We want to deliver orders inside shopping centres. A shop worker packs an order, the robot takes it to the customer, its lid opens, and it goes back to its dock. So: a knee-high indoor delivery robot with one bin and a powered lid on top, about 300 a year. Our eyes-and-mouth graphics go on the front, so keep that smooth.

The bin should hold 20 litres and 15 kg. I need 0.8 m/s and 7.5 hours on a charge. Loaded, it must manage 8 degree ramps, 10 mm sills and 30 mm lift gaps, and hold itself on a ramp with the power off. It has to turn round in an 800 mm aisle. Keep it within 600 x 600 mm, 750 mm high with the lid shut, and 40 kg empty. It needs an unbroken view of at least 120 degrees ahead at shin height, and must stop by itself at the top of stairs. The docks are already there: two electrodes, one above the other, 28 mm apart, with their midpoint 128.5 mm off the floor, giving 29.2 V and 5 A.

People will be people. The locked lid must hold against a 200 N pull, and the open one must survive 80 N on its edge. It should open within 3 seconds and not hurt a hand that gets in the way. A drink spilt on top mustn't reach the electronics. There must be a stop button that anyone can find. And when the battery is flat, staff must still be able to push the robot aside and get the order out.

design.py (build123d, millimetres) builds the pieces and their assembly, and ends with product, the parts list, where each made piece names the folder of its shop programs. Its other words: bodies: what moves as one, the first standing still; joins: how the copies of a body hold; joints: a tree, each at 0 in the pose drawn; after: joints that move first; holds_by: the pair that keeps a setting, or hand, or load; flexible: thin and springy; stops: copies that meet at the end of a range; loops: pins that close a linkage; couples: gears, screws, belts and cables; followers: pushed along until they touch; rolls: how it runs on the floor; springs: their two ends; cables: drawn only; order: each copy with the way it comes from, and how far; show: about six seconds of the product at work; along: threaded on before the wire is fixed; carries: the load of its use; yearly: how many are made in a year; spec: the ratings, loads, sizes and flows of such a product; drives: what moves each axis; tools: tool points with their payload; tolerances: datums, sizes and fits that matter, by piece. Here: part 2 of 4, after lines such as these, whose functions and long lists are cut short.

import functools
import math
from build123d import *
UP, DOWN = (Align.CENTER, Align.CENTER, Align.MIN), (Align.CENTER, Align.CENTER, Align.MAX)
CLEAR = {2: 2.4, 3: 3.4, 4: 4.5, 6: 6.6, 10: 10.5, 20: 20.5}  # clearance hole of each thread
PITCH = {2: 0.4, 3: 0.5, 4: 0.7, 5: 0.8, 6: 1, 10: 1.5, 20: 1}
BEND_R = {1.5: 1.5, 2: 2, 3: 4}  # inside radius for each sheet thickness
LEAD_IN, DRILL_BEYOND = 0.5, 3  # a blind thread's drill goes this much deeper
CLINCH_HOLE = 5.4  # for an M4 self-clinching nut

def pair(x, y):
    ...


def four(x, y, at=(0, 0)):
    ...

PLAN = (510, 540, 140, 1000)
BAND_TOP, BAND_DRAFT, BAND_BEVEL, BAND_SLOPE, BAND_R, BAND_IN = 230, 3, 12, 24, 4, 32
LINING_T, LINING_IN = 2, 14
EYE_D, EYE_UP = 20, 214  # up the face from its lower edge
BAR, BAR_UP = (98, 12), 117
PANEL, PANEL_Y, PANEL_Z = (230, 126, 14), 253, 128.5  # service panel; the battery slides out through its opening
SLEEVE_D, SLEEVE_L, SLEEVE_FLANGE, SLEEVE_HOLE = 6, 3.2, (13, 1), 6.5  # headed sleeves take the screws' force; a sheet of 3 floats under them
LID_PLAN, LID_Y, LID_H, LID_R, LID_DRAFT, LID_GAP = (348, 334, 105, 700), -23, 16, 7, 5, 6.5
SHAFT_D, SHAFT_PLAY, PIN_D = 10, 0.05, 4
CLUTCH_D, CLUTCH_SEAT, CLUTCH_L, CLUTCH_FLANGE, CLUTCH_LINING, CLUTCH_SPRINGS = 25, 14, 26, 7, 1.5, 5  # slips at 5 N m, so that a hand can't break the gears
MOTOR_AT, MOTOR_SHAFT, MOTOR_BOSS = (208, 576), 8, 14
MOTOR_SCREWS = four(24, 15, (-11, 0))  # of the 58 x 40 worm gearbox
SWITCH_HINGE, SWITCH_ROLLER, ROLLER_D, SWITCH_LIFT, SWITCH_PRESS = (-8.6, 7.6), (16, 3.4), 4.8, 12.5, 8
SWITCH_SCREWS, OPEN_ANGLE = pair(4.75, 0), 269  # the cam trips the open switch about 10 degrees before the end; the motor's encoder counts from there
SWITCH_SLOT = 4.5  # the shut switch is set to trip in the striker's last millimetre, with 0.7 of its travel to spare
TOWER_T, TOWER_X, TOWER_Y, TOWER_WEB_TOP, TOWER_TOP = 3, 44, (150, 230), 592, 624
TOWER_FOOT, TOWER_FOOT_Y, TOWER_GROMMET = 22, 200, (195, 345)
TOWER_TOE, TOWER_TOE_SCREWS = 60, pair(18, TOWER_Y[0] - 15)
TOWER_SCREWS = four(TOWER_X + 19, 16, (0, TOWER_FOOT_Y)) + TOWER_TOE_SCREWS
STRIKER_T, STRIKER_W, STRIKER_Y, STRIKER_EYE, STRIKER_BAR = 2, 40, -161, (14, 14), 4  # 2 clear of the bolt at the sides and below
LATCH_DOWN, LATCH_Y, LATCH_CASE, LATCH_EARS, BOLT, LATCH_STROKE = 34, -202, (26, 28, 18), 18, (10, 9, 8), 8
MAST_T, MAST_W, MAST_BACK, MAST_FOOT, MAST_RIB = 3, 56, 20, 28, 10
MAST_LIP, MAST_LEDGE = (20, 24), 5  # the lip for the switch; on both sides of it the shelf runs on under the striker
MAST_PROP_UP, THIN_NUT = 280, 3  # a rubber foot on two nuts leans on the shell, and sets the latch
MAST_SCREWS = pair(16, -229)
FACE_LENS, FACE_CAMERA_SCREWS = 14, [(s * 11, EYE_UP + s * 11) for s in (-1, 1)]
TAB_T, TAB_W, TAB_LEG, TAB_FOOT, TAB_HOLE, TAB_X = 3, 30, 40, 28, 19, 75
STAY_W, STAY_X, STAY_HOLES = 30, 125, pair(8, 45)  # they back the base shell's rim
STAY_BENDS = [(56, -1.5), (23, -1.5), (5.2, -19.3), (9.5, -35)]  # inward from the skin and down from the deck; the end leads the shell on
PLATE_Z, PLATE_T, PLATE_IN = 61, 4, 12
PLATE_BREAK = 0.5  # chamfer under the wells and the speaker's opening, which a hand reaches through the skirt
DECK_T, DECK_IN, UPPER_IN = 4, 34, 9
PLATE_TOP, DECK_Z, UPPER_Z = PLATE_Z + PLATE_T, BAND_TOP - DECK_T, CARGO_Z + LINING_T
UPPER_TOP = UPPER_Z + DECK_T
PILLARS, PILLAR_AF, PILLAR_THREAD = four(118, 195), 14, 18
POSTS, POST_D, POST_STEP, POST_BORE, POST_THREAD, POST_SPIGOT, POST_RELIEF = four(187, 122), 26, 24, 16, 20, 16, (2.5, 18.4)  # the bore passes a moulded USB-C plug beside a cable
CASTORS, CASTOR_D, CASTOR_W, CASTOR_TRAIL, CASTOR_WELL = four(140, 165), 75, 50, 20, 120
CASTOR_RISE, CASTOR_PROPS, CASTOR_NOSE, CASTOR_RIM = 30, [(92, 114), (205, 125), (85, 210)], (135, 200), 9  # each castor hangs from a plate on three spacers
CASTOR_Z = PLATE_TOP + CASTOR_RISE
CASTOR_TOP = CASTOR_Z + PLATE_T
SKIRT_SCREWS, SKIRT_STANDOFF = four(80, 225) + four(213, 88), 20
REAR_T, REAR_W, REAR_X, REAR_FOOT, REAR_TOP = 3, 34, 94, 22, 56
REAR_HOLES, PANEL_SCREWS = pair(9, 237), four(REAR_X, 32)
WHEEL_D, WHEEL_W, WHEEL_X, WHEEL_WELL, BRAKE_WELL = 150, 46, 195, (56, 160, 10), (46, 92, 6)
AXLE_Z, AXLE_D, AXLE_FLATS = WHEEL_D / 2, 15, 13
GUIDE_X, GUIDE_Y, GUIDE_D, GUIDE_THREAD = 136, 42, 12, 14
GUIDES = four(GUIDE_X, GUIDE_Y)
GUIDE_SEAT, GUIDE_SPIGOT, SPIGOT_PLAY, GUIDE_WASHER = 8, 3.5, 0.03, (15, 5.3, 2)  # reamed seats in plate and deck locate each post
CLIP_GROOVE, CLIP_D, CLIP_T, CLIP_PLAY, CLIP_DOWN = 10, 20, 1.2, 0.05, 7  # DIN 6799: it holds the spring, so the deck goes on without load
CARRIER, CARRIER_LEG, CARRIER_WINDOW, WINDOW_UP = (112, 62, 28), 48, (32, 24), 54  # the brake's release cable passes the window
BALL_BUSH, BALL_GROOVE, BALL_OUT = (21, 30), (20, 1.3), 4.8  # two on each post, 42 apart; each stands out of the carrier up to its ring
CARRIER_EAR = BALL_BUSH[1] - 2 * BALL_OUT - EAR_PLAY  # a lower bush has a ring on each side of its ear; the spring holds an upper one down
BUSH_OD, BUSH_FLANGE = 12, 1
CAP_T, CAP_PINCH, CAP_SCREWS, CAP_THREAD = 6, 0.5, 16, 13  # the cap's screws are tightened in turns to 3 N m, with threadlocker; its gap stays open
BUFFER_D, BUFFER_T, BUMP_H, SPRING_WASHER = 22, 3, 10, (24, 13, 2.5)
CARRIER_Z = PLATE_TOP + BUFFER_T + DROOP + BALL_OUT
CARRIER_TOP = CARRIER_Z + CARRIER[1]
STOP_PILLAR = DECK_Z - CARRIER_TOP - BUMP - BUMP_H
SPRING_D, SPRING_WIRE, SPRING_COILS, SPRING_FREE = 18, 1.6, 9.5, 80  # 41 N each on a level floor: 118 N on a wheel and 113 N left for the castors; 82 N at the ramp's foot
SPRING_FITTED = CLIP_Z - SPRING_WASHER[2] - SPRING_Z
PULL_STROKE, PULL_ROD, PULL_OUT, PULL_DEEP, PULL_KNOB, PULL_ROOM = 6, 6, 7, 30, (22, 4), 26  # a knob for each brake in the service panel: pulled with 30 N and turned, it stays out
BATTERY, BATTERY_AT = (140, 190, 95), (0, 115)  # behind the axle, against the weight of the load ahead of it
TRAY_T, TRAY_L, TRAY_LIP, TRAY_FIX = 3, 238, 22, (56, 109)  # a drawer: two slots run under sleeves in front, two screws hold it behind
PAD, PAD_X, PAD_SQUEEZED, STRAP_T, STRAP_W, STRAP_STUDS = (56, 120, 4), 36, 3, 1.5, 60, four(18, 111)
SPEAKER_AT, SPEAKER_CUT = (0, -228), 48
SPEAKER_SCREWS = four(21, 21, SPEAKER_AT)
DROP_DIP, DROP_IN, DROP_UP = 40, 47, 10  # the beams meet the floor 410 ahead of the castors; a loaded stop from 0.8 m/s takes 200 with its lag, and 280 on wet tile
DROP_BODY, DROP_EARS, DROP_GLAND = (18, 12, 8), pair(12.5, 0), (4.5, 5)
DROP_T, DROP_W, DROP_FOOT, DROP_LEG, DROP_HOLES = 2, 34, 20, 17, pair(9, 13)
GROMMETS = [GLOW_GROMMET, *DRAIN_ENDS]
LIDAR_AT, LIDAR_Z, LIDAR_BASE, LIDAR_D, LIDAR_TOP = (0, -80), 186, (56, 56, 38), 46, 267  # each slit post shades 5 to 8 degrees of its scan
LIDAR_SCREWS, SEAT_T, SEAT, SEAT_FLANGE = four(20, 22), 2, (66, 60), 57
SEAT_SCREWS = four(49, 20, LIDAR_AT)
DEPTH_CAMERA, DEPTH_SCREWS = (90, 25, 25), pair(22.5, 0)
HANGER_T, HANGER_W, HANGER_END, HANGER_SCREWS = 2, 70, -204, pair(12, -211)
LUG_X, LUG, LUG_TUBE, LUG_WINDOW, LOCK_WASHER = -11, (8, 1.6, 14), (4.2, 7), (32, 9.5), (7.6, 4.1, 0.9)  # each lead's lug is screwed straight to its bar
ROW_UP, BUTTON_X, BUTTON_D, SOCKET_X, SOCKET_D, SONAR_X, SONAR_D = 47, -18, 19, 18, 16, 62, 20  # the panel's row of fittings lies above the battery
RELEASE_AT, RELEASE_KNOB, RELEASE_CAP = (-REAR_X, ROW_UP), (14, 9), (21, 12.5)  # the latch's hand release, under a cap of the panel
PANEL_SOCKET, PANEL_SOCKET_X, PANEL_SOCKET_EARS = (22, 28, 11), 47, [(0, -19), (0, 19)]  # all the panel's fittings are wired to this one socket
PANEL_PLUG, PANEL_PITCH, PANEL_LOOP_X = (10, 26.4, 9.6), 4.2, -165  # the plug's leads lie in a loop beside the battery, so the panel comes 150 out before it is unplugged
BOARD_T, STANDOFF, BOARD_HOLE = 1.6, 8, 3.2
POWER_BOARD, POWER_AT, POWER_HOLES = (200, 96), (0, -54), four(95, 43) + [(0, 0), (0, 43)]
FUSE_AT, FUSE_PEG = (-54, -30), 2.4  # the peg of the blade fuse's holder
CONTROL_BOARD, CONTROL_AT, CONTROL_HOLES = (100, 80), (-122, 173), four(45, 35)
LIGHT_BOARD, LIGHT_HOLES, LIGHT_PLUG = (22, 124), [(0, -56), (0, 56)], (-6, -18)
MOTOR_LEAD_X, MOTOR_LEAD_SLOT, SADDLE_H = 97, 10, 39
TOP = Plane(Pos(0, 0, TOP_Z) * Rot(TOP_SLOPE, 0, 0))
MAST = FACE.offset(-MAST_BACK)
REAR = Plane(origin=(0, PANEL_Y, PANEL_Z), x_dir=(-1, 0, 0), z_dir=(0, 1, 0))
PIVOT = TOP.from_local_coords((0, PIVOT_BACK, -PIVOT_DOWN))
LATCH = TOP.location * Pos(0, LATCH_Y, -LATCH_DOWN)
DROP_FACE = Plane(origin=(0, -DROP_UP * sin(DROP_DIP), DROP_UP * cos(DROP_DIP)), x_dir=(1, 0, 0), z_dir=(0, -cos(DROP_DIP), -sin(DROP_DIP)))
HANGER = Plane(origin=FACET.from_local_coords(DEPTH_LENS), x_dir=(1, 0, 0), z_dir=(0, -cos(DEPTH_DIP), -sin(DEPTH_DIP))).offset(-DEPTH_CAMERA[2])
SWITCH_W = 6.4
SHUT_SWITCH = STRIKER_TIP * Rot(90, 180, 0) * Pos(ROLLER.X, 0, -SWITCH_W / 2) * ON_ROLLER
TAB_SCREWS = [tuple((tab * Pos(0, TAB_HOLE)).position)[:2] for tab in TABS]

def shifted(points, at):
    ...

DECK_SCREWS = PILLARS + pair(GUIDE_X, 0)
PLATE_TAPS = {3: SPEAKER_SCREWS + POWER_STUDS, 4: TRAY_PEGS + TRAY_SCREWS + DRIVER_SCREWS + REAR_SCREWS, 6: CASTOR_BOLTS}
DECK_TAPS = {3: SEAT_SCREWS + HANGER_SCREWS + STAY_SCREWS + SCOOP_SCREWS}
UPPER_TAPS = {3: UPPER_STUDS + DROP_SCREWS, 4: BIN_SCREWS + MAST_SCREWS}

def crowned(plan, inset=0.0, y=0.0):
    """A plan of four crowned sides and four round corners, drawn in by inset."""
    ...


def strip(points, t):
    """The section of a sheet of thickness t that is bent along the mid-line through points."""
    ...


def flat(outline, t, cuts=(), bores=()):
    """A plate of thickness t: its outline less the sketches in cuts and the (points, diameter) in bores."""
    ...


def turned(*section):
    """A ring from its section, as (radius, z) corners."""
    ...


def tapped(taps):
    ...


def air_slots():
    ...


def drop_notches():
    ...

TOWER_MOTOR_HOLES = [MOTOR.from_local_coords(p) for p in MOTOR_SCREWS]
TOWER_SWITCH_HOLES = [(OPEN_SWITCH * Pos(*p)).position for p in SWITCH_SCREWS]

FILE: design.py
def make_hinge_tower():
    t, bend = TOWER_T, TOWER_T + BEND_R[TOWER_T]
    x, y, foot = TOWER_X - t / 2, TOWER_Y[0] + t / 2, UPPER_TOP + bend
    with BuildPart() as tower:
        extrude(Plane.XY.offset(foot) * strip([(-x, TOWER_Y[1]), (-x, y), (x, y), (x, TOWER_Y[1])], t), TOWER_TOP - foot)
        with Locations((0, TOWER_Y[0], TOWER_WEB_TOP)):
            Box(4 * TOWER_X, 2 * bend, TOWER_TOP, align=UP, mode=Mode.SUBTRACT)
        corners = tower.edges().filter_by(Axis.X).group_by(Axis.Z)[-1].group_by(Axis.Y)
        fillet(corners[-1], 14)
        fillet(tower.edges().filter_by(Axis.X).group_by(Axis.Z)[-1].group_by(Axis.Y)[0], 6)
        for s in (-1, 1):
            section = strip([(s * x, foot + 1), (s * x, UPPER_TOP + t / 2), (s * (TOWER_X + 4 + TOWER_FOOT), UPPER_TOP + t / 2)], t)
            extrude(Plane.XZ.offset(-TOWER_FOOT_Y) * section, 24, both=True)
        extrude(Plane.YZ * strip([(y, foot + 1), (y, UPPER_TOP + t / 2), (TOWER_Y[0] - 4 - TOWER_FOOT, UPPER_TOP + t / 2)], t), TOWER_TOE / 2, both=True)
        with Locations(*[(px, py, UPPER_TOP) for px, py in TOWER_SCREWS]):
            Cylinder(CLINCH_HOLE / 2, t, align=UP, mode=Mode.SUBTRACT)
        with BuildSketch(Plane.YZ):  # both cheeks
            with Locations((PIVOT.Y, PIVOT.Z)):
                Circle(BUSH_OD / 2)
            with Locations((TOWER_GROMMET[0], 435)):
                SlotOverall(110, 32, rotation=90)
        extrude(amount=TOWER_X, both=True, mode=Mode.SUBTRACT)
        with BuildSketch(Plane.YZ):  # the motor's cheek
            with Locations(MOTOR_AT):
                Circle(MOTOR_BOSS / 2)
            with Locations(*[(p.Y, p.Z) for p in TOWER_MOTOR_HOLES]):
                Circle(CLEAR[4] / 2)
        extrude(amount=TOWER_X, mode=Mode.SUBTRACT)
        with BuildSketch(Plane.YZ):  # the switch's cheek
            with Locations(*[(p.Y, p.Z) for p in TOWER_SWITCH_HOLES]):
                Circle(2 / 2)
            with Locations(TOWER_GROMMET):
                Circle(20 / 2)
        extrude(amount=-TOWER_X, mode=Mode.SUBTRACT)
    return tower.part


LIGHT_STUDS = shifted(LIGHT_HOLES, (0, BAR_UP))


def make_mast():  # carries light, camera, latch and shut switch, and stops the shut lid
    t = MAST_T
    web, shelf = MAST.offset(-t / 2), TOP.offset(-LATCH_DOWN - t / 2)
    line = Axis(web.origin, web.y_dir)
    low, high = line.intersect(Plane.XY.offset(UPPER_TOP + t / 2)), line.intersect(shelf)
    lip = LID_Y + STRIKER_Y - (SWITCH_W + t) / 2
    relief = lip - BEND_R[t] - t
    root, knee, tip, ledge = (shelf.from_local_coords((0, y, z)) for y, z in ((relief, 0), (lip, 0), (lip, t / 2 - MAST_LIP[1]), (LID_Y + STRIKER_Y + MAST_LEDGE, 0)))
    start, end = (MAST.to_local_coords(Vector(p)).Y for p in (low, high))
    with BuildPart() as mast:
        extrude(Plane.YZ * strip([(low.Y + MAST_FOOT, low.Z), (low.Y, low.Z), (high.Y, high.Z), (ledge.Y, ledge.Z)], t), MAST_W / 2, both=True)
        with Locations(shelf.location * Pos(0, relief)):
            Box(MAST_LIP[0] + 2 * t, MAST_W, 2 * t, align=(Align.CENTER, Align.MIN, Align.CENTER), mode=Mode.SUBTRACT)
        extrude(Plane.YZ * strip([(root.Y, root.Z), (knee.Y, knee.Z), (tip.Y, tip.Z)], t), MAST_LIP[0] / 2, both=True)
        x = MAST_W / 2 + BEND_R[t] + t / 2
        section = strip([(-x, -MAST_RIB - t - BEND_R[t]), (-x, -t / 2), (x, -t / 2), (x, -MAST_RIB - t - BEND_R[t])], t)
        extrude(MAST * Plane.XZ.offset(-(start + end) / 2) * section, (end - start) / 2 - 22, both=True)
        with Locations(*[(px, py, UPPER_TOP) for px, py in MAST_SCREWS]):
            Cylinder(CLEAR[4] / 2, t, align=UP, mode=Mode.SUBTRACT)
        with Locations(*[LATCH * Pos(*p) for p in pair(LATCH_EARS, 0)]):
            Cylinder(3 / 2, t, align=DOWN, mode=Mode.SUBTRACT)
        with BuildSketch(MAST):
            with Locations((0, EYE_UP)):
                Circle(FACE_LENS / 2 + 0.5)
            with Locations((0, MAST_PROP_UP)):
                Circle(CLEAR[6] / 2)
            with Locations(*FACE_CAMERA_SCREWS, *LIGHT_STUDS):
                Circle(CLEAR[3] / 2)
            with Locations(*shifted([LIGHT_PLUG], (0, BAR_UP))):
                RectangleRounded(20, 16, 3)
        extrude(amount=-t, mode=Mode.SUBTRACT)
        with BuildSketch(Plane(SHUT_SWITCH)):
            with Locations(*SWITCH_SCREWS):
                SlotOverall(SWITCH_SLOT, CLEAR[2], rotation=90)
        extrude(amount=-t, mode=Mode.SUBTRACT)
    return mast.part


# ======== Frame
def with_guide_seats(plate, t):
    with BuildPart() as part:
        add(plate)
        with Locations(*GUIDES):
            Cylinder(GUIDE_SEAT / 2, t, align=UP, mode=Mode.SUBTRACT)  # H7
        chamfer(part.edges().filter_by(GeomType.CIRCLE).filter_by(lambda e: e.is_closed and abs(e.radius - GUIDE_SEAT / 2) < 0.01), LEAD_IN)
    return part.part


def wells(face):
    """The base plate's openings for the castors, the drive wheels and the speaker."""
    return [wire for wire in face.inner_wires() if wire.bounding_box().diagonal > SPEAKER_CUT]


def make_base_plate():
    with BuildSketch() as cuts:
        with Locations(*pair(WHEEL_X, 0)):
            RectangleRounded(*WHEEL_WELL)
        with Locations(*pair(WHEEL_X - WHEEL_W / 2, 0)):
            RectangleRounded(*BRAKE_WELL)
        with Locations(*pair(GUIDE_X, 0)):  # the axle clamps and the motors' cables dip through the plate
            RectangleRounded(CARRIER[2] + 32, CARRIER_LEG + 6, 4)
        with Locations(*pair(MOTOR_LEAD_X + MOTOR_LEAD_SLOT, 0)):
            SlotOverall(3.5 * MOTOR_LEAD_SLOT, MOTOR_LEAD_SLOT)
    bores = [(CASTORS, CASTOR_WELL), (SKIRT_SCREWS, CLEAR[4]), ([SPEAKER_AT], SPEAKER_CUT), (GROMMETS, 12)]
    with BuildPart() as plate:
        add(with_guide_seats(flat(crowned(PLAN, PLATE_IN), PLATE_T, [cuts.sketch], bores + tapped(PLATE_TAPS)), PLATE_T))
        chamfer([edge for well in wells(plate.faces().sort_by(Axis.Z)[0]) for edge in well.edges()], PLATE_BREAK)
    return plate.part


def make_castor_plate():  # as it lies at the rear right; it is turned or flipped for the other corners
    with BuildSketch() as outline:
        Polygon(*CASTOR_PROPS[:2], CASTOR_NOSE, CASTOR_PROPS[2], align=None)
        offset(amount=CASTOR_RIM)
    return flat(outline.sketch, PLATE_T, bores=[(CASTORS[-1:], CLEAR[10]), (CASTOR_PROPS + PILLARS[-1:], CLEAR[6])])


def make_scanner_deck():
    bores = [(DECK_SCREWS, CLEAR[6]), (POSTS, CLEAR[POST_THREAD]), ([LIDAR_AT], LIDAR_D + 4), *tapped(DECK_TAPS)]
    return with_guide_seats(flat(crowned(PLAN, DECK_IN), DECK_T, bores=bores), DECK_T)


def make_upper_deck():
    return flat(crowned(PLAN, UPPER_IN), DECK_T, [air_slots(), drop_notches()], [(POSTS, CLEAR[POST_THREAD]), (TAB_SCREWS + TOWER_SCREWS, CLEAR[4]), *tapped(UPPER_TAPS)])


def blind_thread(m, depth):
    """The room of a thread that goes down from z = 0, with its lead-in and its tap drill."""
    core, end = (m - PITCH[m]) / 2, -depth - DRILL_BEYOND
    return turned((0, 0), (m / 2 + 0.3, 0), (m / 2, -0.3), (m / 2, -depth), (core, -depth), (core, end), (0, end - 0.6 * core))


def tapped_ends(m, depth, low, high):
    return [Pos(0, 0, high) * blind_thread(m, depth), Pos(0, 0, low) * Rot(180, 0, 0) * blind_thread(m, depth)]


def pillar(length):
    with BuildPart() as bar:
        with BuildSketch():
            RegularPolygon(PILLAR_AF / 2, 6, major_radius=False)
        extrude(amount=length)
        add(tapped_ends(6, PILLAR_THREAD, 0, length), mode=Mode.SUBTRACT)
    return bar.part


def make_pillar():
    return pillar(DECK_Z - CASTOR_TOP)


def make_stop_pillar():
    return pillar(STOP_PILLAR)


GUIDE_L = DECK_Z - PLATE_TOP


def make_guide_post():  # from shaft that is bought hardened and ground to h6
    with BuildPart() as post:
        Cylinder(GUIDE_D / 2, GUIDE_L, align=UP)
        chamfer(post.edges().filter_by(GeomType.CIRCLE), LEAD_IN)
        with Locations((0, 0, GUIDE_L / 2)):
            Cylinder((GUIDE_SEAT - SPIGOT_PLAY) / 2, GUIDE_L + 2 * GUIDE_SPIGOT)
        ends = post.edges().filter_by(GeomType.CIRCLE).sort_by(Axis.Z)
        chamfer([ends[0], ends[-1]], LEAD_IN)
        with Locations((0, 0, GUIDE_L - CLIP_DOWN)):
            Cylinder(GUIDE_D, CLIP_T + CLIP_PLAY, align=UP, mode=Mode.SUBTRACT)
            Cylinder(CLIP_GROOVE / 2, CLIP_T + CLIP_PLAY, align=UP)
        add(tapped_ends(5, GUIDE_THREAD, -GUIDE_SPIGOT, GUIDE_L + GUIDE_SPIGOT), mode=Mode.SUBTRACT)
    return post.part


POST_HALF, POST_CHAMFER = (UPPER_Z - BAND_TOP) / 2, 0.7
POST_BODY = POST_HALF - LINING_T - 0.1  # the shoulder traps the lining without crushing it


def make_slit_post():  # hollow, so that no cable crosses the scan plane
    with BuildPart() as post:
        Cylinder(POST_THREAD / 2, 2 * (POST_HALF + POST_SPIGOT))
        chamfer(post.edges().filter_by(GeomType.CIRCLE), POST_CHAMFER)
        with Locations(Pos(0, 0, POST_HALF), Rot(180, 0, 0) * Pos(0, 0, POST_HALF)):  # thread reliefs
            Cylinder(POST_THREAD, POST_RELIEF[0], align=UP, mode=Mode.SUBTRACT)
            Cylinder(POST_RELIEF[1] / 2, POST_RELIEF[0], align=UP)
        Cylinder(POST_STEP / 2, 2 * POST_HALF)
        Cylinder(POST_D / 2, 2 * POST_BODY)
        Cylinder(POST_BORE / 2, 2 * (POST_HALF + POST_SPIGOT), mode=Mode.SUBTRACT)
        chamfer(post.edges().filter_by(GeomType.CIRCLE).filter_by(lambda e: abs(e.radius - POST_BORE / 2) < 0.01), LEAD_IN)
    return post.part


def carrier_outline():
    """Seen along the axle, about its centre."""
    low, top, leg = CARRIER_Z - AXLE_Z, CARRIER_TOP - AXLE_Z, CAP_PINCH - AXLE_FLATS / 2
    waist, end = CARRIER_LEG / 2, CARRIER[0] / 2
    notch = [(end, low + CARRIER_EAR), (waist, low + CARRIER_EAR), (waist, top - CARRIER_EAR), (end, top - CARRIER_EAR)]
    half = [(AXLE_D / 2 + 0.05, AXLE_FLATS / 2), (AXLE_D / 2 + 0.05, leg), (waist, leg), (waist, low), (end, low), *notch, (end, top)]
    with BuildSketch() as outline:
        Polygon(*half, *[(-x, y) for x, y in half[::-1]], align=None)
        fillet([v for v in outline.vertices() if (abs(v.X), v.Y) in (half[0], half[3], notch[1], notch[2])], 3.5)
        with Locations((0, WINDOW_UP)):
            SlotOverall(*CARRIER_WINDOW, mode=Mode.SUBTRACT)
    return outline.sketch


def make_wheel_carrier():
    with BuildPart() as carrier:
        extrude(carrier_outline(), CARRIER[2] / 2, both=True)
        with Locations(*[Location((x, 0, 0), (90, 0, 0)) for x in (-GUIDE_Y, GUIDE_Y)]):
            Cylinder(BALL_BUSH[0] / 2, 4 * CARRIER[1], mode=Mode.SUBTRACT)  # K7: a light press for the ball bushes
        mouths = carrier.edges().filter_by(GeomType.CIRCLE).filter_by(lambda e: abs(e.radius - BALL_BUSH[0] / 2) < 0.01).group_by(Axis.Y)
        chamfer(mouths[0] + mouths[-1], LEAD_IN)
        add([Location((x, CAP_PINCH - AXLE_FLATS / 2, 0), (90, 0, 0)) * blind_thread(6, CAP_THREAD) for x in (-CAP_SCREWS, CAP_SCREWS)], mode=Mode.SUBTRACT)
    return carrier.part


def make_axle_cap():
    with BuildSketch() as outline:
        RectangleRounded(CARRIER[2], CARRIER_LEG + 2, 3)
    return flat(outline.sketch, CAP_T, bores=[([(0, -CAP_SCREWS), (0, CAP_SCREWS)], CLEAR[6])])


def ring(outside, inside, height):
    with BuildPart() as part:
        Cylinder(outside / 2, height, align=UP)
        Cylinder(inside / 2, height, align=UP, mode=Mode.SUBTRACT)
    return part.part


def make_droop_buffer():
    return ring(BUFFER_D, GUIDE_D + 0.5, BUFFER_T)


def make_spring():
    return ring(SPRING_D, SPRING_D - 2 * SPRING_WIRE, SPRING_FITTED)


def make_battery_tray():
    x, mid = BATTERY[0] / 2 + 1 + TRAY_T / 2, TRAY_T / 2
    with BuildPart() as tray:
        extrude(Plane.XZ * strip([(-x, TRAY_LIP), (-x, mid), (x, mid), (x, TRAY_LIP)], TRAY_T), TRAY_L / 2, both=True)
        fillet(tray.edges().filter_by(Axis.X).group_by(Axis.Z)[-1], 6)
        with BuildSketch():
            with Locations(*STRAP_STUDS):
                Circle(4 / 2)  # for M4 self-clinching studs
            with Locations(*pair(*TRAY_FIX)):
                Circle(CLEAR[4] / 2)
            with Locations(*pair(TRAY_FIX[0], -TRAY_L / 2)):
                SlotCenterToCenter(TRAY_L - 2 * TRAY_FIX[1], SLEEVE_HOLE, rotation=90)
                RegularPolygon(SLEEVE_HOLE / 2 + 1.5, 4)  # lead-in
        extrude(amount=TRAY_T, mode=Mode.SUBTRACT)
    return tray.part


def make_battery_strap():
    y, mid = BATTERY[1] / 2 + 1 + STRAP_T / 2, STRAP_T / 2
    top = 2 * PAD_SQUEEZED + BATTERY[2] + mid
    with BuildPart() as strap:
        extrude(Plane.YZ * strip([(-TRAY_L / 2, mid), (-y, mid), (-y, top), (y, top), (y, mid), (TRAY_L / 2, mid)], STRAP_T), STRAP_W / 2, both=True)
        with Locations(*STRAP_STUDS):
            Cylinder(CLEAR[4] / 2, STRAP_T, align=UP, mode=Mode.SUBTRACT)
    return strap.part


def make_battery_pad():
    with BuildSketch() as outline:
        RectangleRounded(*PAD[:2], 4)
    return flat(outline.sketch, PAD[2])


def make_lidar_seat():
    x, mid, top = (SEAT[0] + SEAT_T) / 2, -SEAT_T / 2, DECK_Z - LIDAR_Z - SEAT_T / 2
    with BuildPart() as seat:
        extrude(Plane.XZ * strip([(-SEAT_FLANGE, top), (-x, top), (-x, mid), (x, mid), (x, top), (SEAT_FLANGE, top)], SEAT_T), SEAT[1] / 2, both=True)
        with Locations(*LIDAR_SCREWS, *shifted(SEAT_SCREWS, (-LIDAR_AT[0], -LIDAR_AT[1]))):
            Cylinder(CLEAR[3] / 2, 4 * top, mode=Mode.SUBTRACT)
    return seat.part


def make_camera_hanger():
    leg = HANGER.offset(-HANGER_T / 2)
    knee, end = Axis(leg.origin, leg.y_dir).intersect(Plane.XY.offset(DECK_Z - HANGER_T / 2)), leg.from_local_coords((0, -DEPTH_CAMERA[1] / 2))
    with BuildPart() as hanger:
        extrude(Plane.YZ * strip([(HANGER_END, knee.Z), (knee.Y, knee.Z), (end.Y, end.Z)], HANGER_T), HANGER_W / 2, both=True)
        with Locations(*[(x, y, DECK_Z) for x, y in HANGER_SCREWS], *[HANGER.location * Pos(*p) for p in DEPTH_SCREWS]):
            Cylinder(CLEAR[3] / 2, HANGER_T, align=DOWN, mode=Mode.SUBTRACT)
    return hanger.part


def make_drop_bracket():
    leg = DROP_FACE.offset(-DROP_T / 2)
    knee, end = Axis(leg.origin, leg.y_dir).intersect(Plane.XY.offset(DROP_T / 2)), leg.from_local_coords((0, DROP_LEG - DROP_UP))
    with BuildPart() as bracket:
        extrude(Plane.YZ * strip([(DROP_FOOT, knee.Z), (knee.Y, knee.Z), (end.Y, end.Z)], DROP_T), DROP_W / 2, both=True)
        with Locations(*DROP_HOLES):
            Cylinder(CLEAR[3] / 2, DROP_T, align=UP, mode=Mode.SUBTRACT)
        with Locations(*[DROP_FACE.location * Pos(*p) for p in DROP_EARS]):
            Cylinder(3 / 2, DROP_T, align=DOWN, mode=Mode.SUBTRACT)
    return bracket.part


def make_rim_stay():
    with BuildPart() as stay:
        extrude(Plane.YZ * strip(STAY_BENDS, TAB_T), STAY_W / 2, both=True)
        with Locations(*STAY_HOLES):
            Cylinder(CLEAR[3] / 2, TAB_T, align=DOWN, mode=Mode.SUBTRACT)
    return stay.part


def make_rear_bracket():
    y, z = PANEL_Y - REAR_T / 2, PLATE_TOP + REAR_T / 2
    with BuildPart() as bracket:
        extrude(Plane.YZ * strip([(PANEL_Y - REAR_FOOT, z), (y, z), (y, PANEL_Z + REAR_TOP)], REAR_T), REAR_W / 2, both=True)
        fillet(bracket.edges().filter_by(Axis.Y).group_by(Axis.Z)[-1], 8)
        with Locations(*[(px, py, z) for px, py in REAR_HOLES]):
            Cylinder(CLEAR[4] / 2, REAR_T, mode=Mode.SUBTRACT)
        with BuildSketch(REAR):
            with Locations(*shifted(PANEL_SCREWS[::2], (REAR_X, 0))):
                Circle(CLINCH_HOLE / 2)
            with Locations((0, REAR_TOP)):  # the hand release drops in with its cable on
                SlotCenterToCenter(2 * (REAR_TOP - ROW_UP), CLEAR[6], rotation=90)
            Circle(CLEAR[10] / 2)  # for a brake's pull
        extrude(amount=-REAR_T, mode=Mode.SUBTRACT)
    return bracket.part


def board(size, points, *bores):
    with BuildSketch() as outline:
        RectangleRounded(*size, 3)
    return flat(outline.sketch, BOARD_T, bores=[(points, BOARD_HOLE), *bores])


def make_power_board():
    return board(POWER_BOARD, POWER_HOLES, ([FUSE_AT], FUSE_PEG))


def make_control_board():
    return board(CONTROL_BOARD, CONTROL_HOLES)


def make_light_board():
    return board(LIGHT_BOARD, LIGHT_HOLES)


# ======== Bought: fasteners, bushes and grommets
HEADS = {"ISO7380": {3: (5.7, 1.65, 2), 4: (7.6, 2.2, 2.5), 5: (9.5, 2.75, 3), 6: (10.5, 3.3, 4)}, "ISO4762": {2: (3.8, 2, 1.5), 6: (10, 6, 5)}}  # across, high, socket


def hexagon(af):
    with BuildSketch() as outline:
        RegularPolygon(af / 2, 6, major_radius=False)
    return outline.sketch


@functools.cache
def make_screw(standard, d, length):
    head, high, key = HEADS[standard][d]
    with BuildPart() as screw:
        Cylinder(head / 2, high, align=UP)
        fillet(screw.edges().sort_by(Axis.Z)[-1], high * (0.85 if standard == "ISO7380" else 0.1))
        Cylinder(d / 2, length, align=DOWN)
        chamfer(screw.edges().sort_by(Axis.Z)[0], 0.1 * d)
        extrude(Plane.XY.offset(high) * hexagon(key), -0.6 * high, mode=Mode.SUBTRACT)
    return screw.part


def make_countersunk_screw(length):  # ISO 10642 M4
    with BuildPart() as screw:
        Cone(4 / 2, 8.96 / 2, 2.48, align=DOWN)
        Cylinder(4 / 2, length, align=DOWN)
        chamfer(screw.edges().sort_by(Axis.Z)[0], 0.4)
        extrude(hexagon(2.5), -1.5, mode=Mode.SUBTRACT)
    return screw.part


def make_set_screw():  # ISO 4026 M4 x 8
    with BuildPart() as screw:
        Cylinder(4 / 2, 8, align=DOWN)
        chamfer(screw.edges().sort_by(Axis.Z)[0], 0.45)
        extrude(hexagon(2), -2.3, mode=Mode.SUBTRACT)
    return screw.part


def make_shoulder_screw():  # 5 x 6, M4
    with BuildPart() as screw:
        with Locations((0, 0, SHOULDER)):
            Cylinder(9 / 2, 4, align=UP)
        chamfer(screw.edges().sort_by(Axis.Z)[-1], 0.35)
        extrude(Plane.XY.offset(SHOULDER + 4) * hexagon(2.5), -2, mode=Mode.SUBTRACT)
        Cylinder(5 / 2, SHOULDER, align=UP)
        Cylinder(3 / 2, 2, align=DOWN)
        with Locations((0, 0, -2)):
            Cylinder(4 / 2, 6, align=DOWN)
    return screw.part


def make_nut(d, af, high, collar=0):
    with BuildPart() as nut:
        Cylinder(0.58 * af, high, align=UP)
        chamfer(nut.edges().filter_by(GeomType.CIRCLE), 0.15 * high)
        extrude(hexagon(af), high, mode=Mode.INTERSECT)
        if collar:
            Cylinder(0.45 * af, high + collar, align=UP)
        Cylinder(d / 2, high + collar, align=UP, mode=Mode.SUBTRACT)
    return nut.part


def make_spring_pin(length):
    with BuildPart() as pin:
        Cylinder(PIN_D / 2, length, align=DOWN)
        chamfer(pin.edges().filter_by(GeomType.CIRCLE), 0.75, 0.4)
        Cylinder(PIN_D / 2 - 0.8, length, align=DOWN, mode=Mode.SUBTRACT)
        with Locations((0, -PIN_D / 2)):
            Box(0.48, PIN_D, length, align=DOWN, mode=Mode.SUBTRACT)
    return pin.part


def make_clinch_nut():  # M4
    return turned((2, -0.9), (CLINCH_HOLE / 2, -0.9), (CLINCH_HOLE / 2, 0), (3.95, 0), (3.95, 2), (2, 2))


def make_clinch_stud():  # M4 x 12
    with BuildPart() as stud:
        Cylinder(4 / 2, 12, align=UP)
        chamfer(stud.edges().sort_by(Axis.Z)[-1], 0.45)
    return stud.part


def make_sleeve():
    d, t = SLEEVE_FLANGE
    return turned((4.3 / 2, 0), (SLEEVE_D / 2, 0), (SLEEVE_D / 2, SLEEVE_L), (d / 2, SLEEVE_L), (d / 2, SLEEVE_L + t), (4.3 / 2, SLEEVE_L + t))

def make_ball_bush():  # 12 x 21 x 30
    d, long = BALL_BUSH
    with BuildPart() as bush:
        Cylinder(d / 2, long, align=UP)
        chamfer(bush.edges().filter_by(GeomType.CIRCLE), 0.02 * d)
        with Locations((0, 0, BALL_OUT - BALL_GROOVE[1]), (0, 0, long - BALL_OUT)):
            Cylinder(d, BALL_GROOVE[1], align=UP, mode=Mode.SUBTRACT)
            Cylinder(BALL_GROOVE[0] / 2, BALL_GROOVE[1], align=UP)
        with Locations((0, 0, 0), (0, 0, long)):  # the seals lie a little inside the sleeve
            Cylinder(8.7, 0.06 * d, mode=Mode.SUBTRACT)
        Cylinder(GUIDE_D / 2 + 0.02, long, align=UP, mode=Mode.SUBTRACT)
    return bush.part


def make_bush_ring():  # DIN 471 21 x 1.2
    inner, back, lug, gap = BALL_GROOVE[0] / 2, 2.7, 4.1, 3.6
    with BuildPart() as clip:
        with BuildSketch():
            with Locations((0, 0.2 * back)):
                Circle(inner + 0.8 * back)
            Rectangle(gap + 2 * lug, inner + lug, align=(Align.CENTER, Align.MAX))
            Circle(inner + lug, mode=Mode.INTERSECT)
            Circle(inner, mode=Mode.SUBTRACT)
            Rectangle(gap, 2 * inner, align=(Align.CENTER, Align.MAX), mode=Mode.SUBTRACT)
            with Locations(*pair((gap + lug) / 2, -inner - 1.5)):  # for the pliers
                Circle(1, mode=Mode.SUBTRACT)
        extrude(amount=1.2)
    return clip.part


def make_spring_clip():  # DIN 6799 10
    with BuildPart() as clip:
        with BuildSketch():
            Circle(CLIP_D / 2)
            Circle(CLIP_GROOVE / 2, mode=Mode.SUBTRACT)
            Rectangle(CLIP_D, 0.85 * CLIP_GROOVE, align=(Align.MIN, Align.CENTER), mode=Mode.SUBTRACT)
        extrude(amount=CLIP_T)
    return clip.part


def make_lug():  # bare ring terminal 2.5 mm2, M4
    (wide, t, end), (d, barrel) = LUG, LUG_TUBE
    with BuildPart() as lug:
        with BuildSketch():
            Circle(wide / 2)
            Rectangle(end - barrel + 1, d, align=(Align.MIN, Align.CENTER))
            Circle(4.3 / 2, mode=Mode.SUBTRACT)
        extrude(amount=t)
        with Locations(Location((end, 0, d / 2 + 0.1), (0, 90, 0))):
            Cylinder(d / 2, barrel, align=DOWN)
            Cylinder(2.6 / 2, barrel, align=DOWN, mode=Mode.SUBTRACT)
    return lug.part


def make_standoff(d, af, length, stud):
    with BuildPart() as standoff:
        Cylinder(0.59 * af, length, align=UP)
        chamfer(standoff.edges().filter_by(GeomType.CIRCLE), 0.08 * af)
        extrude(Rot(0, 0, 30) * hexagon(af), length, mode=Mode.INTERSECT)
        with Locations((0, 0, length)):
            Cylinder(d / 2, stud, align=DOWN, mode=Mode.SUBTRACT)
        Cylinder(d / 2 - 0.65 * PITCH[d], 1.5 * PITCH[d], align=DOWN)
        with Locations((0, 0, -1.5 * PITCH[d])):
            Cylinder(d / 2, stud - 1.5 * PITCH[d], align=DOWN)
        chamfer(standoff.edges().group_by(Axis.Z)[0], 0.6 * PITCH[d])
    return standoff.part


def make_bush(bore, length, flange):
    with BuildPart() as bush:
        Cylinder(bore / 2 + 1, length - BUSH_FLANGE, align=DOWN)
        chamfer(bush.edges().sort_by(Axis.Z)[0], 0.4)
        Cylinder(flange / 2, BUSH_FLANGE, align=UP)
        Cylinder(bore / 2, 2 * length, mode=Mode.SUBTRACT)
    return bush.part


def make_grommet(hole, bore, panel):
    """A snap bushing."""
    r, inside = hole / 2 - 0.05, bore / 2
    with BuildPart() as grommet:
        add(turned((inside, 1), (inside + 0.5, 1.5), (r + 1.5, 1.5), (r + 1.5, 0), (r, 0), (r, -panel - 0.1), (r + 0.45, -panel - 0.1), (r - 0.3, -panel - 4), (inside, -panel - 4)))
        with Locations((0, 0, -1)):
            with PolarLocations(r, 4):
                Box(hole / 2, 1.2, panel + 4, align=DOWN, mode=Mode.SUBTRACT)
    return grommet.part


def make_bump_stud():
    with BuildPart() as stud:
        Cylinder(6 / 2, 15, align=UP)
        chamfer(stud.edges().sort_by(Axis.Z)[-1], 0.6)
        Cylinder(9, 1.5, align=DOWN)
    return stud.part


def make_bump_rubber():
    with BuildPart() as rubber:
        Cone(16.8 / 2, 20 / 2, BUMP_H, align=DOWN)
        fillet(rubber.edges().sort_by(Axis.Z)[0], 1.2)
        Cylinder(9, 1.5, align=DOWN, mode=Mode.SUBTRACT)
    return rubber.part


def make_wire_saddle():
    with BuildPart() as saddle:
        Box(16, 19, 2, align=UP)
        with BuildSketch(Plane.XZ):
            with Locations((0, SADDLE_H / 2)):
                RectangleRounded(13, SADDLE_H, 2)
                RectangleRounded(10, SADDLE_H - 4, 1, mode=Mode.SUBTRACT)
        extrude(amount=2.5, both=True)
    return saddle.part


# ======== Bought: twin-wheel castor 75, stem M10 x 20; its balls aren't drawn
CASTOR_AXLE = Location((CASTOR_TRAIL, 0, CASTOR_D / 2 - CASTOR_Z), (90, 0, 0))
CASTOR_TREAD, CASTOR_COLLAR, CASTOR_RACE, CASTOR_PIN, CASTOR_SPINDLE = 17, 4, (28, 3), (10, 36), 8


def make_castor_stem():
    with BuildPart() as stem:
        Cylinder(10 / 2, 20, align=UP)
        chamfer(stem.edges().sort_by(Axis.Z)[-1], 1)
        extrude(hexagon(17), -CASTOR_COLLAR)
        with Locations((0, 0, -CASTOR_COLLAR)):
            Cylinder(CASTOR_RACE[0] / 2, CASTOR_RACE[1], align=DOWN)
        Cylinder(CASTOR_PIN[0] / 2, CASTOR_PIN[1], align=DOWN)
    return stem.part


def make_castor_hood():
    gap = CASTOR_W - 2 * CASTOR_TREAD
    with BuildPart() as hood:
        with BuildSketch(Plane(CASTOR_AXLE)):  # the guard ends well above any sill
            Circle(CASTOR_D / 2 + 3)
            with Locations((0, 12)):
                Rectangle(3 * CASTOR_D, 3 * CASTOR_D, align=(Align.CENTER, Align.MAX), mode=Mode.SUBTRACT)
        extrude(amount=CASTOR_W / 2 - 0.5, both=True)
        fillet(hood.edges().filter_by(GeomType.CIRCLE), 1.5)
        with Locations((0, 0, -CASTOR_COLLAR - CASTOR_RACE[1] - 0.2)):
            Cylinder(CASTOR_RACE[0] / 2, CASTOR_D / 2, align=DOWN)
        with Locations(CASTOR_AXLE):
            Cylinder(0.3 * CASTOR_D, gap)
            with Locations(*[(0, 0, s * (CASTOR_W + gap) / 4) for s in (-1, 1)]):
                Cylinder(CASTOR_D / 2 + 1, CASTOR_TREAD, mode=Mode.SUBTRACT)
            Cylinder(CASTOR_SPINDLE / 2, CASTOR_W - 8)
        Cylinder(CASTOR_PIN[0] / 2 + 0.1, CASTOR_PIN[1] + 0.2, align=DOWN, mode=Mode.SUBTRACT)
    return hood.part


def make_castor_wheel(side):
    with BuildPart() as wheel:
        with Locations(CASTOR_AXLE * Rot(90 + 90 * side, 0, 0)):
            with Locations((0, 0, CASTOR_W / 2)):
                Cylinder(CASTOR_D / 2, CASTOR_TREAD - 0.3, align=DOWN)
                fillet(wheel.edges().filter_by(GeomType.CIRCLE), 4)
                Cylinder(0.4 * CASTOR_D, 1.5, align=DOWN, mode=Mode.SUBTRACT)
                Cylinder(0.16 * CASTOR_D, 3, align=DOWN)
            Cylinder(CASTOR_SPINDLE / 2 + 0.1, CASTOR_W - 7.8, mode=Mode.SUBTRACT)
    return wheel.part


# ======== Bought: 150 mm hub motor, 24 slots and 20 poles, on two 6202 bearings, with a spring-applied brake and its hand release. z runs outward along the axle.
RIM_R, IRON_R, MAGNET_R, STATOR_R, YOKE_R, STACK, SLOTS, POLES = 63, 58, 55, 54.5, 36, 22, 24, 20
TOOTH_W, COIL_W = 7, (9.4, 12.4)  # each coil widens with its slot, from the yoke outward
BEARING, BEARING_Z, AXLE_END, AXLE_BORE = (15, 35, 11), (-21, 8), -75, 8
RIM_Z, COVER_T = (-22, 22), 3
BRAKE_R, BRAKE_Z, DISC_R, DISC_Z, DISC_HUB, BRAKE_AIR = 36, (-43, -23), 32, (-28.4, -25.1), 18, 0.2
YOKE, YOKE_T, YOKE_Z, YOKE_ARM, YOKE_WIRE = (37.5, 43), 3, -32, 10, 1.2  # the hand release: drawn toward the sheath's seat, it lifts the armature
YOKE_SWING = math.degrees(PULL_STROKE / WINDOW_UP)


def make_motor_axle():
    seat = GUIDE_X + CARRIER[2] / 2 - WHEEL_X
    with BuildPart() as axle:
        add(turned((0, -12), (AXLE_BORE / 2, -12), (AXLE_BORE / 2, AXLE_END), (AXLE_D / 2 - LEAD_IN, AXLE_END), (AXLE_D / 2, AXLE_END + LEAD_IN), (AXLE_D / 2, BEARING_Z[0] + BEARING[2]),
                   (10, BEARING_Z[0] + BEARING[2]), (10, BEARING_Z[1]), (AXLE_D / 2, BEARING_Z[1]), (AXLE_D / 2, BEARING_Z[1] + BEARING[2]), (0, BEARING_Z[1] + BEARING[2])))
        with Locations(*[(0, s * AXLE_FLATS, seat) for s in (-1, 1)]):
            Box(AXLE_D, AXLE_FLATS, 40, align=DOWN, mode=Mode.SUBTRACT)
    return axle.part


def make_motor_stator():
    with BuildPart() as stator:
        with BuildSketch():
            Circle(STATOR_R)
            Circle(STATOR_R - 2, mode=Mode.SUBTRACT)
            with PolarLocations(STATOR_R - 1, SLOTS, start_angle=180 / SLOTS):
                Rectangle(4, 2.5, mode=Mode.SUBTRACT)
            with PolarLocations((STATOR_R + YOKE_R) / 2 - 1, SLOTS):
                Rectangle(STATOR_R - YOKE_R, TOOTH_W)
            Circle(YOKE_R)
            Circle(YOKE_R - 6, mode=Mode.SUBTRACT)
        extrude(amount=STACK / 2, both=True)
        Cylinder(YOKE_R - 6, 6)
        Cylinder(10, 6, mode=Mode.SUBTRACT)
    return stator.part


def make_motor_windings():
    with BuildPart() as coil:
        for radius, wide in zip((YOKE_R + 1, STATOR_R - 3), COIL_W):
            with BuildSketch(Plane.YZ.offset(radius)):
                RectangleRounded(wide, STACK + 7, 3)
        loft(ruled=True)
        Box(2 * STATOR_R, TOOTH_W, STACK, mode=Mode.SUBTRACT)
    with BuildPart() as coils:
        with PolarLocations(0, SLOTS):
            add(coil.part)
    return coils.part


def make_motor_magnets():
    with BuildPart() as magnets:
        with BuildSketch():
            Circle(IRON_R)
            Circle(MAGNET_R, mode=Mode.SUBTRACT)
            with PolarLocations(MAGNET_R, POLES):
                Rectangle(3, 1.5, mode=Mode.SUBTRACT)
        extrude(amount=STACK / 2, both=True)
    return magnets.part


def make_motor_rim():
    low, top, seat = RIM_Z[0] + COVER_T, RIM_Z[1], BEARING_Z[1] + BEARING[2]
    return turned((IRON_R, low), (RIM_R, low), (RIM_R, top), (RIM_R - 6, top), (RIM_R - 8, top - 1), (0, top), (0, seat + 1), (15, seat + 1), (15, seat), (BEARING[1] / 2, seat),
                  (BEARING[1] / 2, BEARING_Z[1]), (21, BEARING_Z[1]), (23, seat - 1), (IRON_R, seat - 1))


def make_motor_cover():
    low, top = RIM_Z[0], BEARING_Z[0] + BEARING[2]
    return turned((AXLE_D / 2 + 3, low), (RIM_R, low), (RIM_R, low + COVER_T), (23, low + COVER_T), (21, top), (BEARING[1] / 2, top), (BEARING[1] / 2, BEARING_Z[0]),
                  (15, BEARING_Z[0]), (15, low + 0.5), (AXLE_D / 2 + 3, low + 0.5))


def make_brake_magnet():  # coil, springs, armature and counter plate as one piece, drawn released
    low, high = DISC_Z[0] - BRAKE_AIR, DISC_Z[1] + BRAKE_AIR
    with BuildPart() as magnet:
        with BuildSketch(Plane.XY.offset(BRAKE_Z[0])):  # the sheath's seat
            with Locations((0, (WINDOW_UP + DISC_R) / 2)):
                SlotCenterToCenter(WINDOW_UP - DISC_R, YOKE_ARM, rotation=90)
            with Locations((0, WINDOW_UP)):
                Circle(YOKE_WIRE, mode=Mode.SUBTRACT)
        extrude(amount=2)
        add(turned((AXLE_D / 2, BRAKE_Z[0]), (BRAKE_R, BRAKE_Z[0]), (BRAKE_R, BRAKE_Z[1]), (DISC_HUB + 4, BRAKE_Z[1]), (DISC_HUB + 4, high), (DISC_R + 1, high), (DISC_R + 1, low), (AXLE_D / 2, low)))
        with Locations(*[Location((s * BRAKE_R, 0, YOKE_Z), (0, 90, 0)) for s in (-1, 1)]):
            Cylinder(YOKE_T / 2 + 0.05, 10, mode=Mode.SUBTRACT)
    return magnet.part


def make_brake_lever():
    with BuildPart() as lever:
        with BuildSketch(Plane.XY.offset(YOKE_Z)):
            Circle(YOKE[1])
            with Locations((0, -YOKE_T)):
                Rectangle(3 * YOKE[1], YOKE[1], align=(Align.CENTER, Align.MAX), mode=Mode.SUBTRACT)
            with Locations((0, WINDOW_UP / 2)):
                SlotCenterToCenter(WINDOW_UP, YOKE_ARM, rotation=90)
            Circle(YOKE[0], mode=Mode.SUBTRACT)
            with Locations((0, WINDOW_UP)):
                Circle(YOKE_WIRE, mode=Mode.SUBTRACT)
        extrude(amount=YOKE_T / 2, both=True)
        with Locations(*[Location((s * BRAKE_R, 0, YOKE_Z), (0, 90, 0)) for s in (-1, 1)]):
            Cylinder(YOKE_T / 2 - 0.05, 8)
    return lever.part


def make_brake_pull():  # the control cable's bulkhead; the rod's twist lock isn't drawn
    with BuildPart() as pull:
        with Locations((0, 0, PULL_OUT - 0.5)):
            Cylinder(10 / 2, PULL_OUT - 0.5 + PULL_DEEP, align=DOWN)
        extrude(Plane.XY.offset(-REAR_T) * Rot(0, 0, 30) * hexagon(14), -4)
        with Locations((0, 0, PULL_OUT)):
            Cylinder(PULL_ROD / 2 + 0.05, PULL_DEEP, align=DOWN, mode=Mode.SUBTRACT)
    return pull.part


def make_brake_rod():
    with BuildPart() as rod:
        with Locations((0, 0, PULL_OUT)):
            Cylinder(PULL_ROD / 2, PULL_DEEP, align=DOWN)
            Cylinder(4 / 2, 10, align=DOWN, mode=Mode.SUBTRACT)
    return rod.part


def make_brake_knob():
    with BuildPart() as knob:
        with BuildSketch():
            Circle(PULL_KNOB[0] / 2)
            with PolarLocations(PULL_KNOB[0] / 2 + 1, 8):
                Circle(2.5, mode=Mode.SUBTRACT)
        extrude(amount=PULL_KNOB[1])
        Cylinder(4 / 2, 8, align=DOWN)
    return knob.part


def make_brake_disc():  # its hub meets the turning cover
    return turned((AXLE_D / 2 + 3, DISC_Z[0]), (DISC_R, DISC_Z[0]), (DISC_R, DISC_Z[1]), (DISC_HUB, DISC_Z[1]), (DISC_HUB, RIM_Z[0]), (AXLE_D / 2 + 3, RIM_Z[0]))


def make_tyre():
    with BuildPart() as tyre:
        Cylinder(WHEEL_D / 2, WHEEL_W)
        fillet(tyre.edges().filter_by(GeomType.CIRCLE), 8)
        Cylinder(RIM_R, WHEEL_W, mode=Mode.SUBTRACT)
        with Locations((0, 0, -8), (0, 0, 8)):
            Torus(WHEEL_D / 2, 1.5, mode=Mode.SUBTRACT)
    return tyre.part


def make_inner_ring():
    return ring(24.9, BEARING[0], BEARING[2])


def make_outer_ring():
    return ring(BEARING[1], 25, BEARING[2])


def make_encoder_board():
    with BuildPart() as encoder:
        add(ring(56, 26, BOARD_T))
        with Locations((0, 25, 0)):
            Box(9, 5, 3.5, align=DOWN)  # the read head
    return encoder.part


def make_encoder_disc():
    return ring(56, 36, 0.8)


# ======== Bought: worm gear motor 58 x 40, torque limiter, microswitch 20 x 10, solenoid latch
GEARBOX, GEARBOX_MID, CAN, MOTOR_OUT, MOTOR_FLAT, MOTOR_TAGS = (58, 40, 33), -11, (31.5, 52), 15, 7, 10.4
CAN_END = GEARBOX_MID - GEARBOX[0] / 2 - CAN[1]
SHOULDER = 6
SWITCH_CASE, SWITCH_FOOT, SWITCH_TAG = (19.8, 10.2, SWITCH_W), -2.9, 6.4
LEVER_HINGE, PLUNGER = Pos(*SWITCH_HINGE, SWITCH_CASE[2] / 2), Location((-2.5, 6.3, SWITCH_CASE[2] / 2), (-90, 0, 0))
BOLT_Z, LATCH_FERRULE, LID_ENCODER = 10, (-8, 7, 8), (18, 10)


def make_lid_gearbox():
    with BuildPart() as gearbox:
        with Locations((GEARBOX_MID, 0)):
            Box(*GEARBOX, align=DOWN)
        fillet(gearbox.edges().filter_by(Axis.Z), 3)
        Cylinder(13 / 2, 1, align=UP)
        Cylinder(MOTOR_SHAFT / 2 + 0.05, 2 * GEARBOX[2], mode=Mode.SUBTRACT)
        with Locations(*MOTOR_SCREWS):
            Cylinder(4 / 2, 6, align=DOWN, mode=Mode.SUBTRACT)
    return gearbox.part


def make_lid_motor():
    with BuildPart() as motor:
        with Locations(Location((CAN_END, 0, -GEARBOX[2] / 2), (0, 90, 0))):
            Cylinder(CAN[0] / 2, CAN[1], align=UP)
            fillet(motor.faces().sort_by(Axis.X)[0].edges(), 1.5)
            Cylinder(6.3, 2.4, align=DOWN)
    return motor.part


def make_lid_encoder():
    with BuildPart() as encoder:
        with Locations(Location((CAN_END, 0, -GEARBOX[2] / 2), (0, 90, 0))):
            Cylinder(LID_ENCODER[0] / 2, LID_ENCODER[1], align=DOWN)
            Cylinder(6.3, 2.4, align=DOWN, mode=Mode.SUBTRACT)
    return encoder.part


def make_lid_motor_tags():
    with BuildPart() as tags:
        with Locations(*[(CAN_END - 4, s * MOTOR_TAGS, -GEARBOX[2] / 2) for s in (-1, 1)]):
            Box(8, 0.5, 2.8)
    return tags.part


def make_lid_motor_shaft():
    with BuildPart() as shaft:
        with Locations((0, 0, MOTOR_OUT)):
            Cylinder(MOTOR_SHAFT / 2, MOTOR_OUT + GEARBOX[2], align=DOWN)
        chamfer(shaft.edges().filter_by(GeomType.CIRCLE), 0.4)
        with Locations((MOTOR_FLAT, 0, MOTOR_OUT)):
            Box(MOTOR_SHAFT, MOTOR_SHAFT, 12, align=DOWN, mode=Mode.SUBTRACT)
    return shaft.part


def make_clutch_hub():
    seat = CLUTCH_SEAT - SHAFT_PLAY
    with BuildPart() as hub:
        Cylinder(CLUTCH_D / 2, CLUTCH_FLANGE, align=UP)
        Cylinder(seat / 2, CLUTCH_L, align=UP)
        chamfer(hub.edges().sort_by(Axis.Z)[-1], LEAD_IN)
        Cylinder(MOTOR_SHAFT / 2, CLUTCH_L, align=UP, mode=Mode.SUBTRACT)
        with Locations((0, 0, CLUTCH_FLANGE / 2)):
            Cylinder(4 / 2, CLUTCH_D, rotation=(0, -90, 0), align=UP, mode=Mode.SUBTRACT)  # M4 set screw, on the shaft's flat
    return hub.part


def make_clutch_lining():
    return ring(CLUTCH_D, CLUTCH_SEAT, CLUTCH_LINING)


def make_clutch_springs():  # the keyed plate and the disc springs as one ring
    return ring(CLUTCH_D, CLUTCH_SEAT, CLUTCH_SPRINGS)


def make_switch_case():
    with BuildPart() as case:
        with Locations((0, SWITCH_FOOT)):
            Box(*SWITCH_CASE, align=(Align.CENTER, Align.MIN, Align.MIN))
        chamfer(case.edges().filter_by(Axis.Z), 0.4)
        with Locations(*SWITCH_SCREWS):
            Cylinder(2.35 / 2, SWITCH_CASE[2], align=UP, mode=Mode.SUBTRACT)
        with Locations(LEVER_HINGE):
            Cylinder(0.65, 3.8, mode=Mode.SUBTRACT)
        with Locations(PLUNGER):
            Box(2.9, 2.1, 3.6, mode=Mode.SUBTRACT)
    return case.part


def make_switch_lever():
    reach, rise = SWITCH_ROLLER
    with BuildPart() as lever:
        with Locations(LEVER_HINGE * Rot(0, 0, SWITCH_LIFT)):
            Cylinder(0.6, 3.6)
            Box(reach, 0.3, 3.6, align=(Align.MIN, Align.CENTER, Align.CENTER))
            with Locations(*[(reach, rise / 2 + 0.3, s * 1.65) for s in (-1, 1)]):
                Box(2, rise + 0.9, 0.3)
            with Locations(SWITCH_ROLLER):
                Cylinder(ROLLER_D / 2, 3)
                Cylinder(0.6, 4)
        with Locations(PLUNGER):
            Cylinder(1, 2.55, align=UP)
    return lever.part


def make_switch_tags():
    with BuildPart() as tags:
        with Locations(*[(x, SWITCH_FOOT - SWITCH_TAG / 2, SWITCH_CASE[2] / 2) for x in (-8, 0.8, 8)]):
            Box(0.5, SWITCH_TAG, 3.2)
    return tags.part


def make_latch_case():
    with BuildPart() as case:
        Box(*LATCH_CASE, align=UP)
        fillet(case.edges().filter_by(Axis.Y).group_by(Axis.Z)[-1], 1.5)
        with BuildSketch():
            RectangleRounded(2 * LATCH_EARS + 10, 14, 3)
            with Locations(*pair(LATCH_EARS, 0)):
                Circle(CLEAR[3] / 2, mode=Mode.SUBTRACT)
        extrude(amount=2)
        with Locations(Location((LATCH_CASE[0] / 2, LATCH_FERRULE[0], BOLT_Z), (0, 90, 0))):  # the release cable's sheath seats here
            Cylinder(LATCH_FERRULE[1] / 2, LATCH_FERRULE[2], align=UP)
        with Locations((0, LATCH_CASE[1] / 2, BOLT_Z)):
            Box(BOLT[0] + 0.2, 16 + LATCH_STROKE, BOLT[2] + 0.2, align=(Align.CENTER, Align.MAX, Align.CENTER), mode=Mode.SUBTRACT)
    return case.part


def make_latch_bolt():
    face, low, top = LATCH_CASE[1] / 2, BOLT_Z - BOLT[2] / 2, BOLT_Z + BOLT[2] / 2
    with BuildPart() as bolt:
        with BuildSketch(Plane.YZ):  # sloped, so that the striker pushes it aside
            Polygon((face - 16, low), (face + BOLT[1], low), (face + BOLT[1], low + 1), (face + 2, top), (face - 16, top), align=None)
        extrude(amount=BOLT[0] / 2, both=True)
    return bolt.part


def make_release_pull():  # knob and bulkhead as one piece
    with BuildPart() as pull:
        with Locations((0, 0, RELEASE_KNOB[1])):
            Cylinder(RELEASE_KNOB[0] / 2, 4, align=DOWN)
            fillet(pull.edges().filter_by(GeomType.CIRCLE), 1.5)
            Cylinder(6 / 2, RELEASE_KNOB[1] + 14, align=DOWN)
        extrude(hexagon(10), 2)
    return pull.part


# ======== Bought: controls and sensors
SOCKET_PINS, FACE_CAMERA = pair(3.8, 0), (30, 30, 14)
STOP_D, STOP_NECK, STOP_RISE, STOP_TRAVEL, STOP_DEEP, STOP_TAGS, STOP_TAG = 16, 9.5, 27, 4, 28, four(4.4, 6.7), 6


def make_stop_body():
    with BuildPart() as body:
        Cylinder(20 / 2, 5, align=UP)
        fillet(body.edges().sort_by(Axis.Z)[-1], 1.2)
        Cylinder(STOP_D / 2, STOP_NECK, align=DOWN)
        Cylinder(6.7, 5, align=UP, mode=Mode.SUBTRACT)
    return body.part


def make_stop_head():
    with BuildPart() as head:
        with Locations((0, 0, STOP_RISE)):
            Cylinder(30 / 2, 14, align=DOWN)
            fillet(head.edges().sort_by(Axis.Z)[-1], 7)
            fillet(head.edges().sort_by(Axis.Z)[0], 1.5)
        with Locations((0, 0, STOP_TRAVEL + 0.2)):
            Cylinder(6.55, 12, align=UP)
    return head.part


def make_stop_nut():
    with BuildPart() as nut:
        with BuildSketch(Plane.XY.offset(-2)):
            Circle(20 / 2)
            with PolarLocations(20 / 2, 12):
                Circle(1, mode=Mode.SUBTRACT)
            Circle(STOP_D / 2, mode=Mode.SUBTRACT)
        extrude(amount=-4)
    return nut.part


def make_stop_contacts():
    with BuildPart() as contacts:
        with Locations((0, 0, -STOP_NECK)):
            Box(20, 20, 6, align=DOWN)
        fillet(contacts.edges().filter_by(Axis.Z), 2)
        with Locations(*[(x, 0, -STOP_NECK) for x, _ in STOP_TAGS[:2]]):
            Box(8.5, 17.8, STOP_DEEP - STOP_NECK, align=DOWN)
        with Locations(*[(x, y, -STOP_DEEP) for x, y in STOP_TAGS]):
            Box(2.8, 0.5, STOP_TAG, align=DOWN)
    return contacts.part


def make_button_body():
    with BuildPart() as body:
        Cylinder(22 / 2, 2, align=UP)
        chamfer(body.edges().sort_by(Axis.Z)[-1], 0.8)
        Cylinder(BUTTON_D / 2, 16, align=DOWN)
        Cylinder(BUTTON_D / 2 - 1, 30, align=DOWN)
        with Locations(*[(x, 0, -30) for x in (-4.75, 0, 4.75)]):
            Box(0.5, 2.8, 7, align=DOWN)
        with Locations((0, 0, 2)):
            Cylinder(7.35, 5.1, align=DOWN, mode=Mode.SUBTRACT)
    return body.part


def make_button_cap():
    with BuildPart() as cap:
        with Locations((0, 0, -0.5)):
            Cylinder(14.5 / 2, 2.8, align=UP)
        fillet(cap.edges().sort_by(Axis.Z)[-1], 0.25)
    return cap.part


def make_socket_shell():  # GX16
    return turned((6.6, -7.5), (SOCKET_D / 2, -7.5), (SOCKET_D / 2, -2.5), (9.5, -2.5), (9.5, 0), (SOCKET_D / 2, 0), (SOCKET_D / 2, 11.5), (6.6, 11.5))


def make_socket_insert():
    with BuildPart() as insert:
        with Locations((0, 0, 1)):
            Cylinder(6.57, 8.5, align=DOWN)
        with Locations(*SOCKET_PINS):
            Cylinder(1.03, 20, mode=Mode.SUBTRACT)
    return insert.part


def make_socket_pins():
    with BuildPart() as pins:
        with Locations(*[(x, y, -12) for x, y in SOCKET_PINS]):
            Cylinder(1, 21.5, align=UP)
            Cylinder(0.64, 4, align=UP, mode=Mode.SUBTRACT)  # solder cups
    return pins.part


def make_panel_nut(d, af, start, high):
    with BuildPart() as nut:
        with BuildSketch(Plane.XY.offset(start)):
            add(hexagon(af))
            Circle(d / 2 + 0.04, mode=Mode.SUBTRACT)
        extrude(amount=high)
    return nut.part


def make_sonar():
    with BuildPart() as sonar:
        Cylinder(24 / 2, 2.5, align=UP)
        fillet(sonar.edges().sort_by(Axis.Z)[-1], 1.2)
        Cylinder(SONAR_D / 2, 22, align=DOWN)
        with Locations((0, 0, 2.5)):
            Cylinder(8, 0.5, align=DOWN, mode=Mode.SUBTRACT)
    return sonar.part


def make_drop_sensor():
    with BuildPart() as sensor:
        Box(*DROP_BODY, align=UP)
        fillet(sensor.edges().filter_by(Axis.Z), 2)
        with BuildSketch():
            SlotCenterPoint((0, 0), DROP_EARS[1], 8)
            with Locations(*DROP_EARS):
                Circle(CLEAR[3] / 2, mode=Mode.SUBTRACT)
        extrude(amount=2)
        with Locations(*[(x, y, DROP_BODY[2]) for x, y in pair(4, 0)]):  # sender and receiver
            Cylinder(3, 0.5, align=DOWN, mode=Mode.SUBTRACT)
        with Locations(Location((0, DROP_BODY[1] / 2, DROP_BODY[2] / 2), (-90, 0, 0))):
            Cylinder(DROP_GLAND[0] / 2, DROP_GLAND[1], align=UP)
    return sensor.part


def make_panel_socket():
    """It lies on z = 0, and is open toward +x."""
    long, wide, high = PANEL_SOCKET
    with BuildPart() as socket:
        Box(*PANEL_SOCKET, align=UP)
        with BuildSketch():
            SlotCenterToCenter(2 * PANEL_SOCKET_EARS[1][1], 8, rotation=90)
            with Locations(*PANEL_SOCKET_EARS):
                Circle(CLEAR[3] / 2, mode=Mode.SUBTRACT)
        extrude(amount=2)
        with Locations((long / 2, 0, high / 2)):
            Box(2 * PANEL_PLUG[0], PANEL_PLUG[1] - 1, PANEL_PLUG[2] - 1, mode=Mode.SUBTRACT)
        with BuildSketch(Plane.XZ):  # the catch
            Polygon((long / 2 - 4, high), (long / 2, high), (long / 2 - 4, high + 1), align=None)
        extrude(amount=2, both=True)
    return socket.part


def make_panel_plug():
    """In the socket's coordinates."""
    (long, wide, high), face, top = PANEL_PLUG, PANEL_SOCKET[0] / 2, PANEL_SOCKET[2]
    with BuildPart() as plug:
        with Locations((face + long / 2, 0, top / 2)):
            Box(*PANEL_PLUG)
        with Locations((face - long / 2, 0, top / 2)):
            Box(long, wide - 1.2, high - 1.2)
        with BuildSketch(Plane.XZ):  # the latch, which a thumb rocks off the catch
            Polygon((face + 2, top / 2), (face + 3.5, top / 2), (face + 3.5, top + 1.2), (face + long, top + 1.2), (face + long, top + 2.4), (face - 7, top + 2.4),
                    (face - 5, top + 0.4), (face - 4.1, top + 0.4), (face - 4.1, top + 1.2), (face + 2, top + 1.2), align=None)
        extrude(amount=2, both=True)
    return plug.part


def make_speaker_frame():
    with BuildPart() as frame:
        add(turned((0, -18), (22, -18), (23.4, 0), (23.4, 0.8), (22.5, 0.8), (21.1, -17.2), (0, -17.2)))
        with BuildSketch():
            RectangleRounded(49, 49, 3.5)
            Circle(26)
            Circle(22.5, mode=Mode.SUBTRACT)
            with Locations(*shifted(SPEAKER_SCREWS, (0, -SPEAKER_AT[1]))):
                Circle(CLEAR[3] / 2, mode=Mode.SUBTRACT)
        extrude(amount=0.8)
        with Locations((0, 0, -18)):
            Cylinder(20, 14, align=DOWN)  # magnet and pole plates
            with Locations((-3, -19), (3, -19)):
                Box(2.4, 4.2, 1, align=(Align.CENTER, Align.MAX, Align.MAX))
    return frame.part
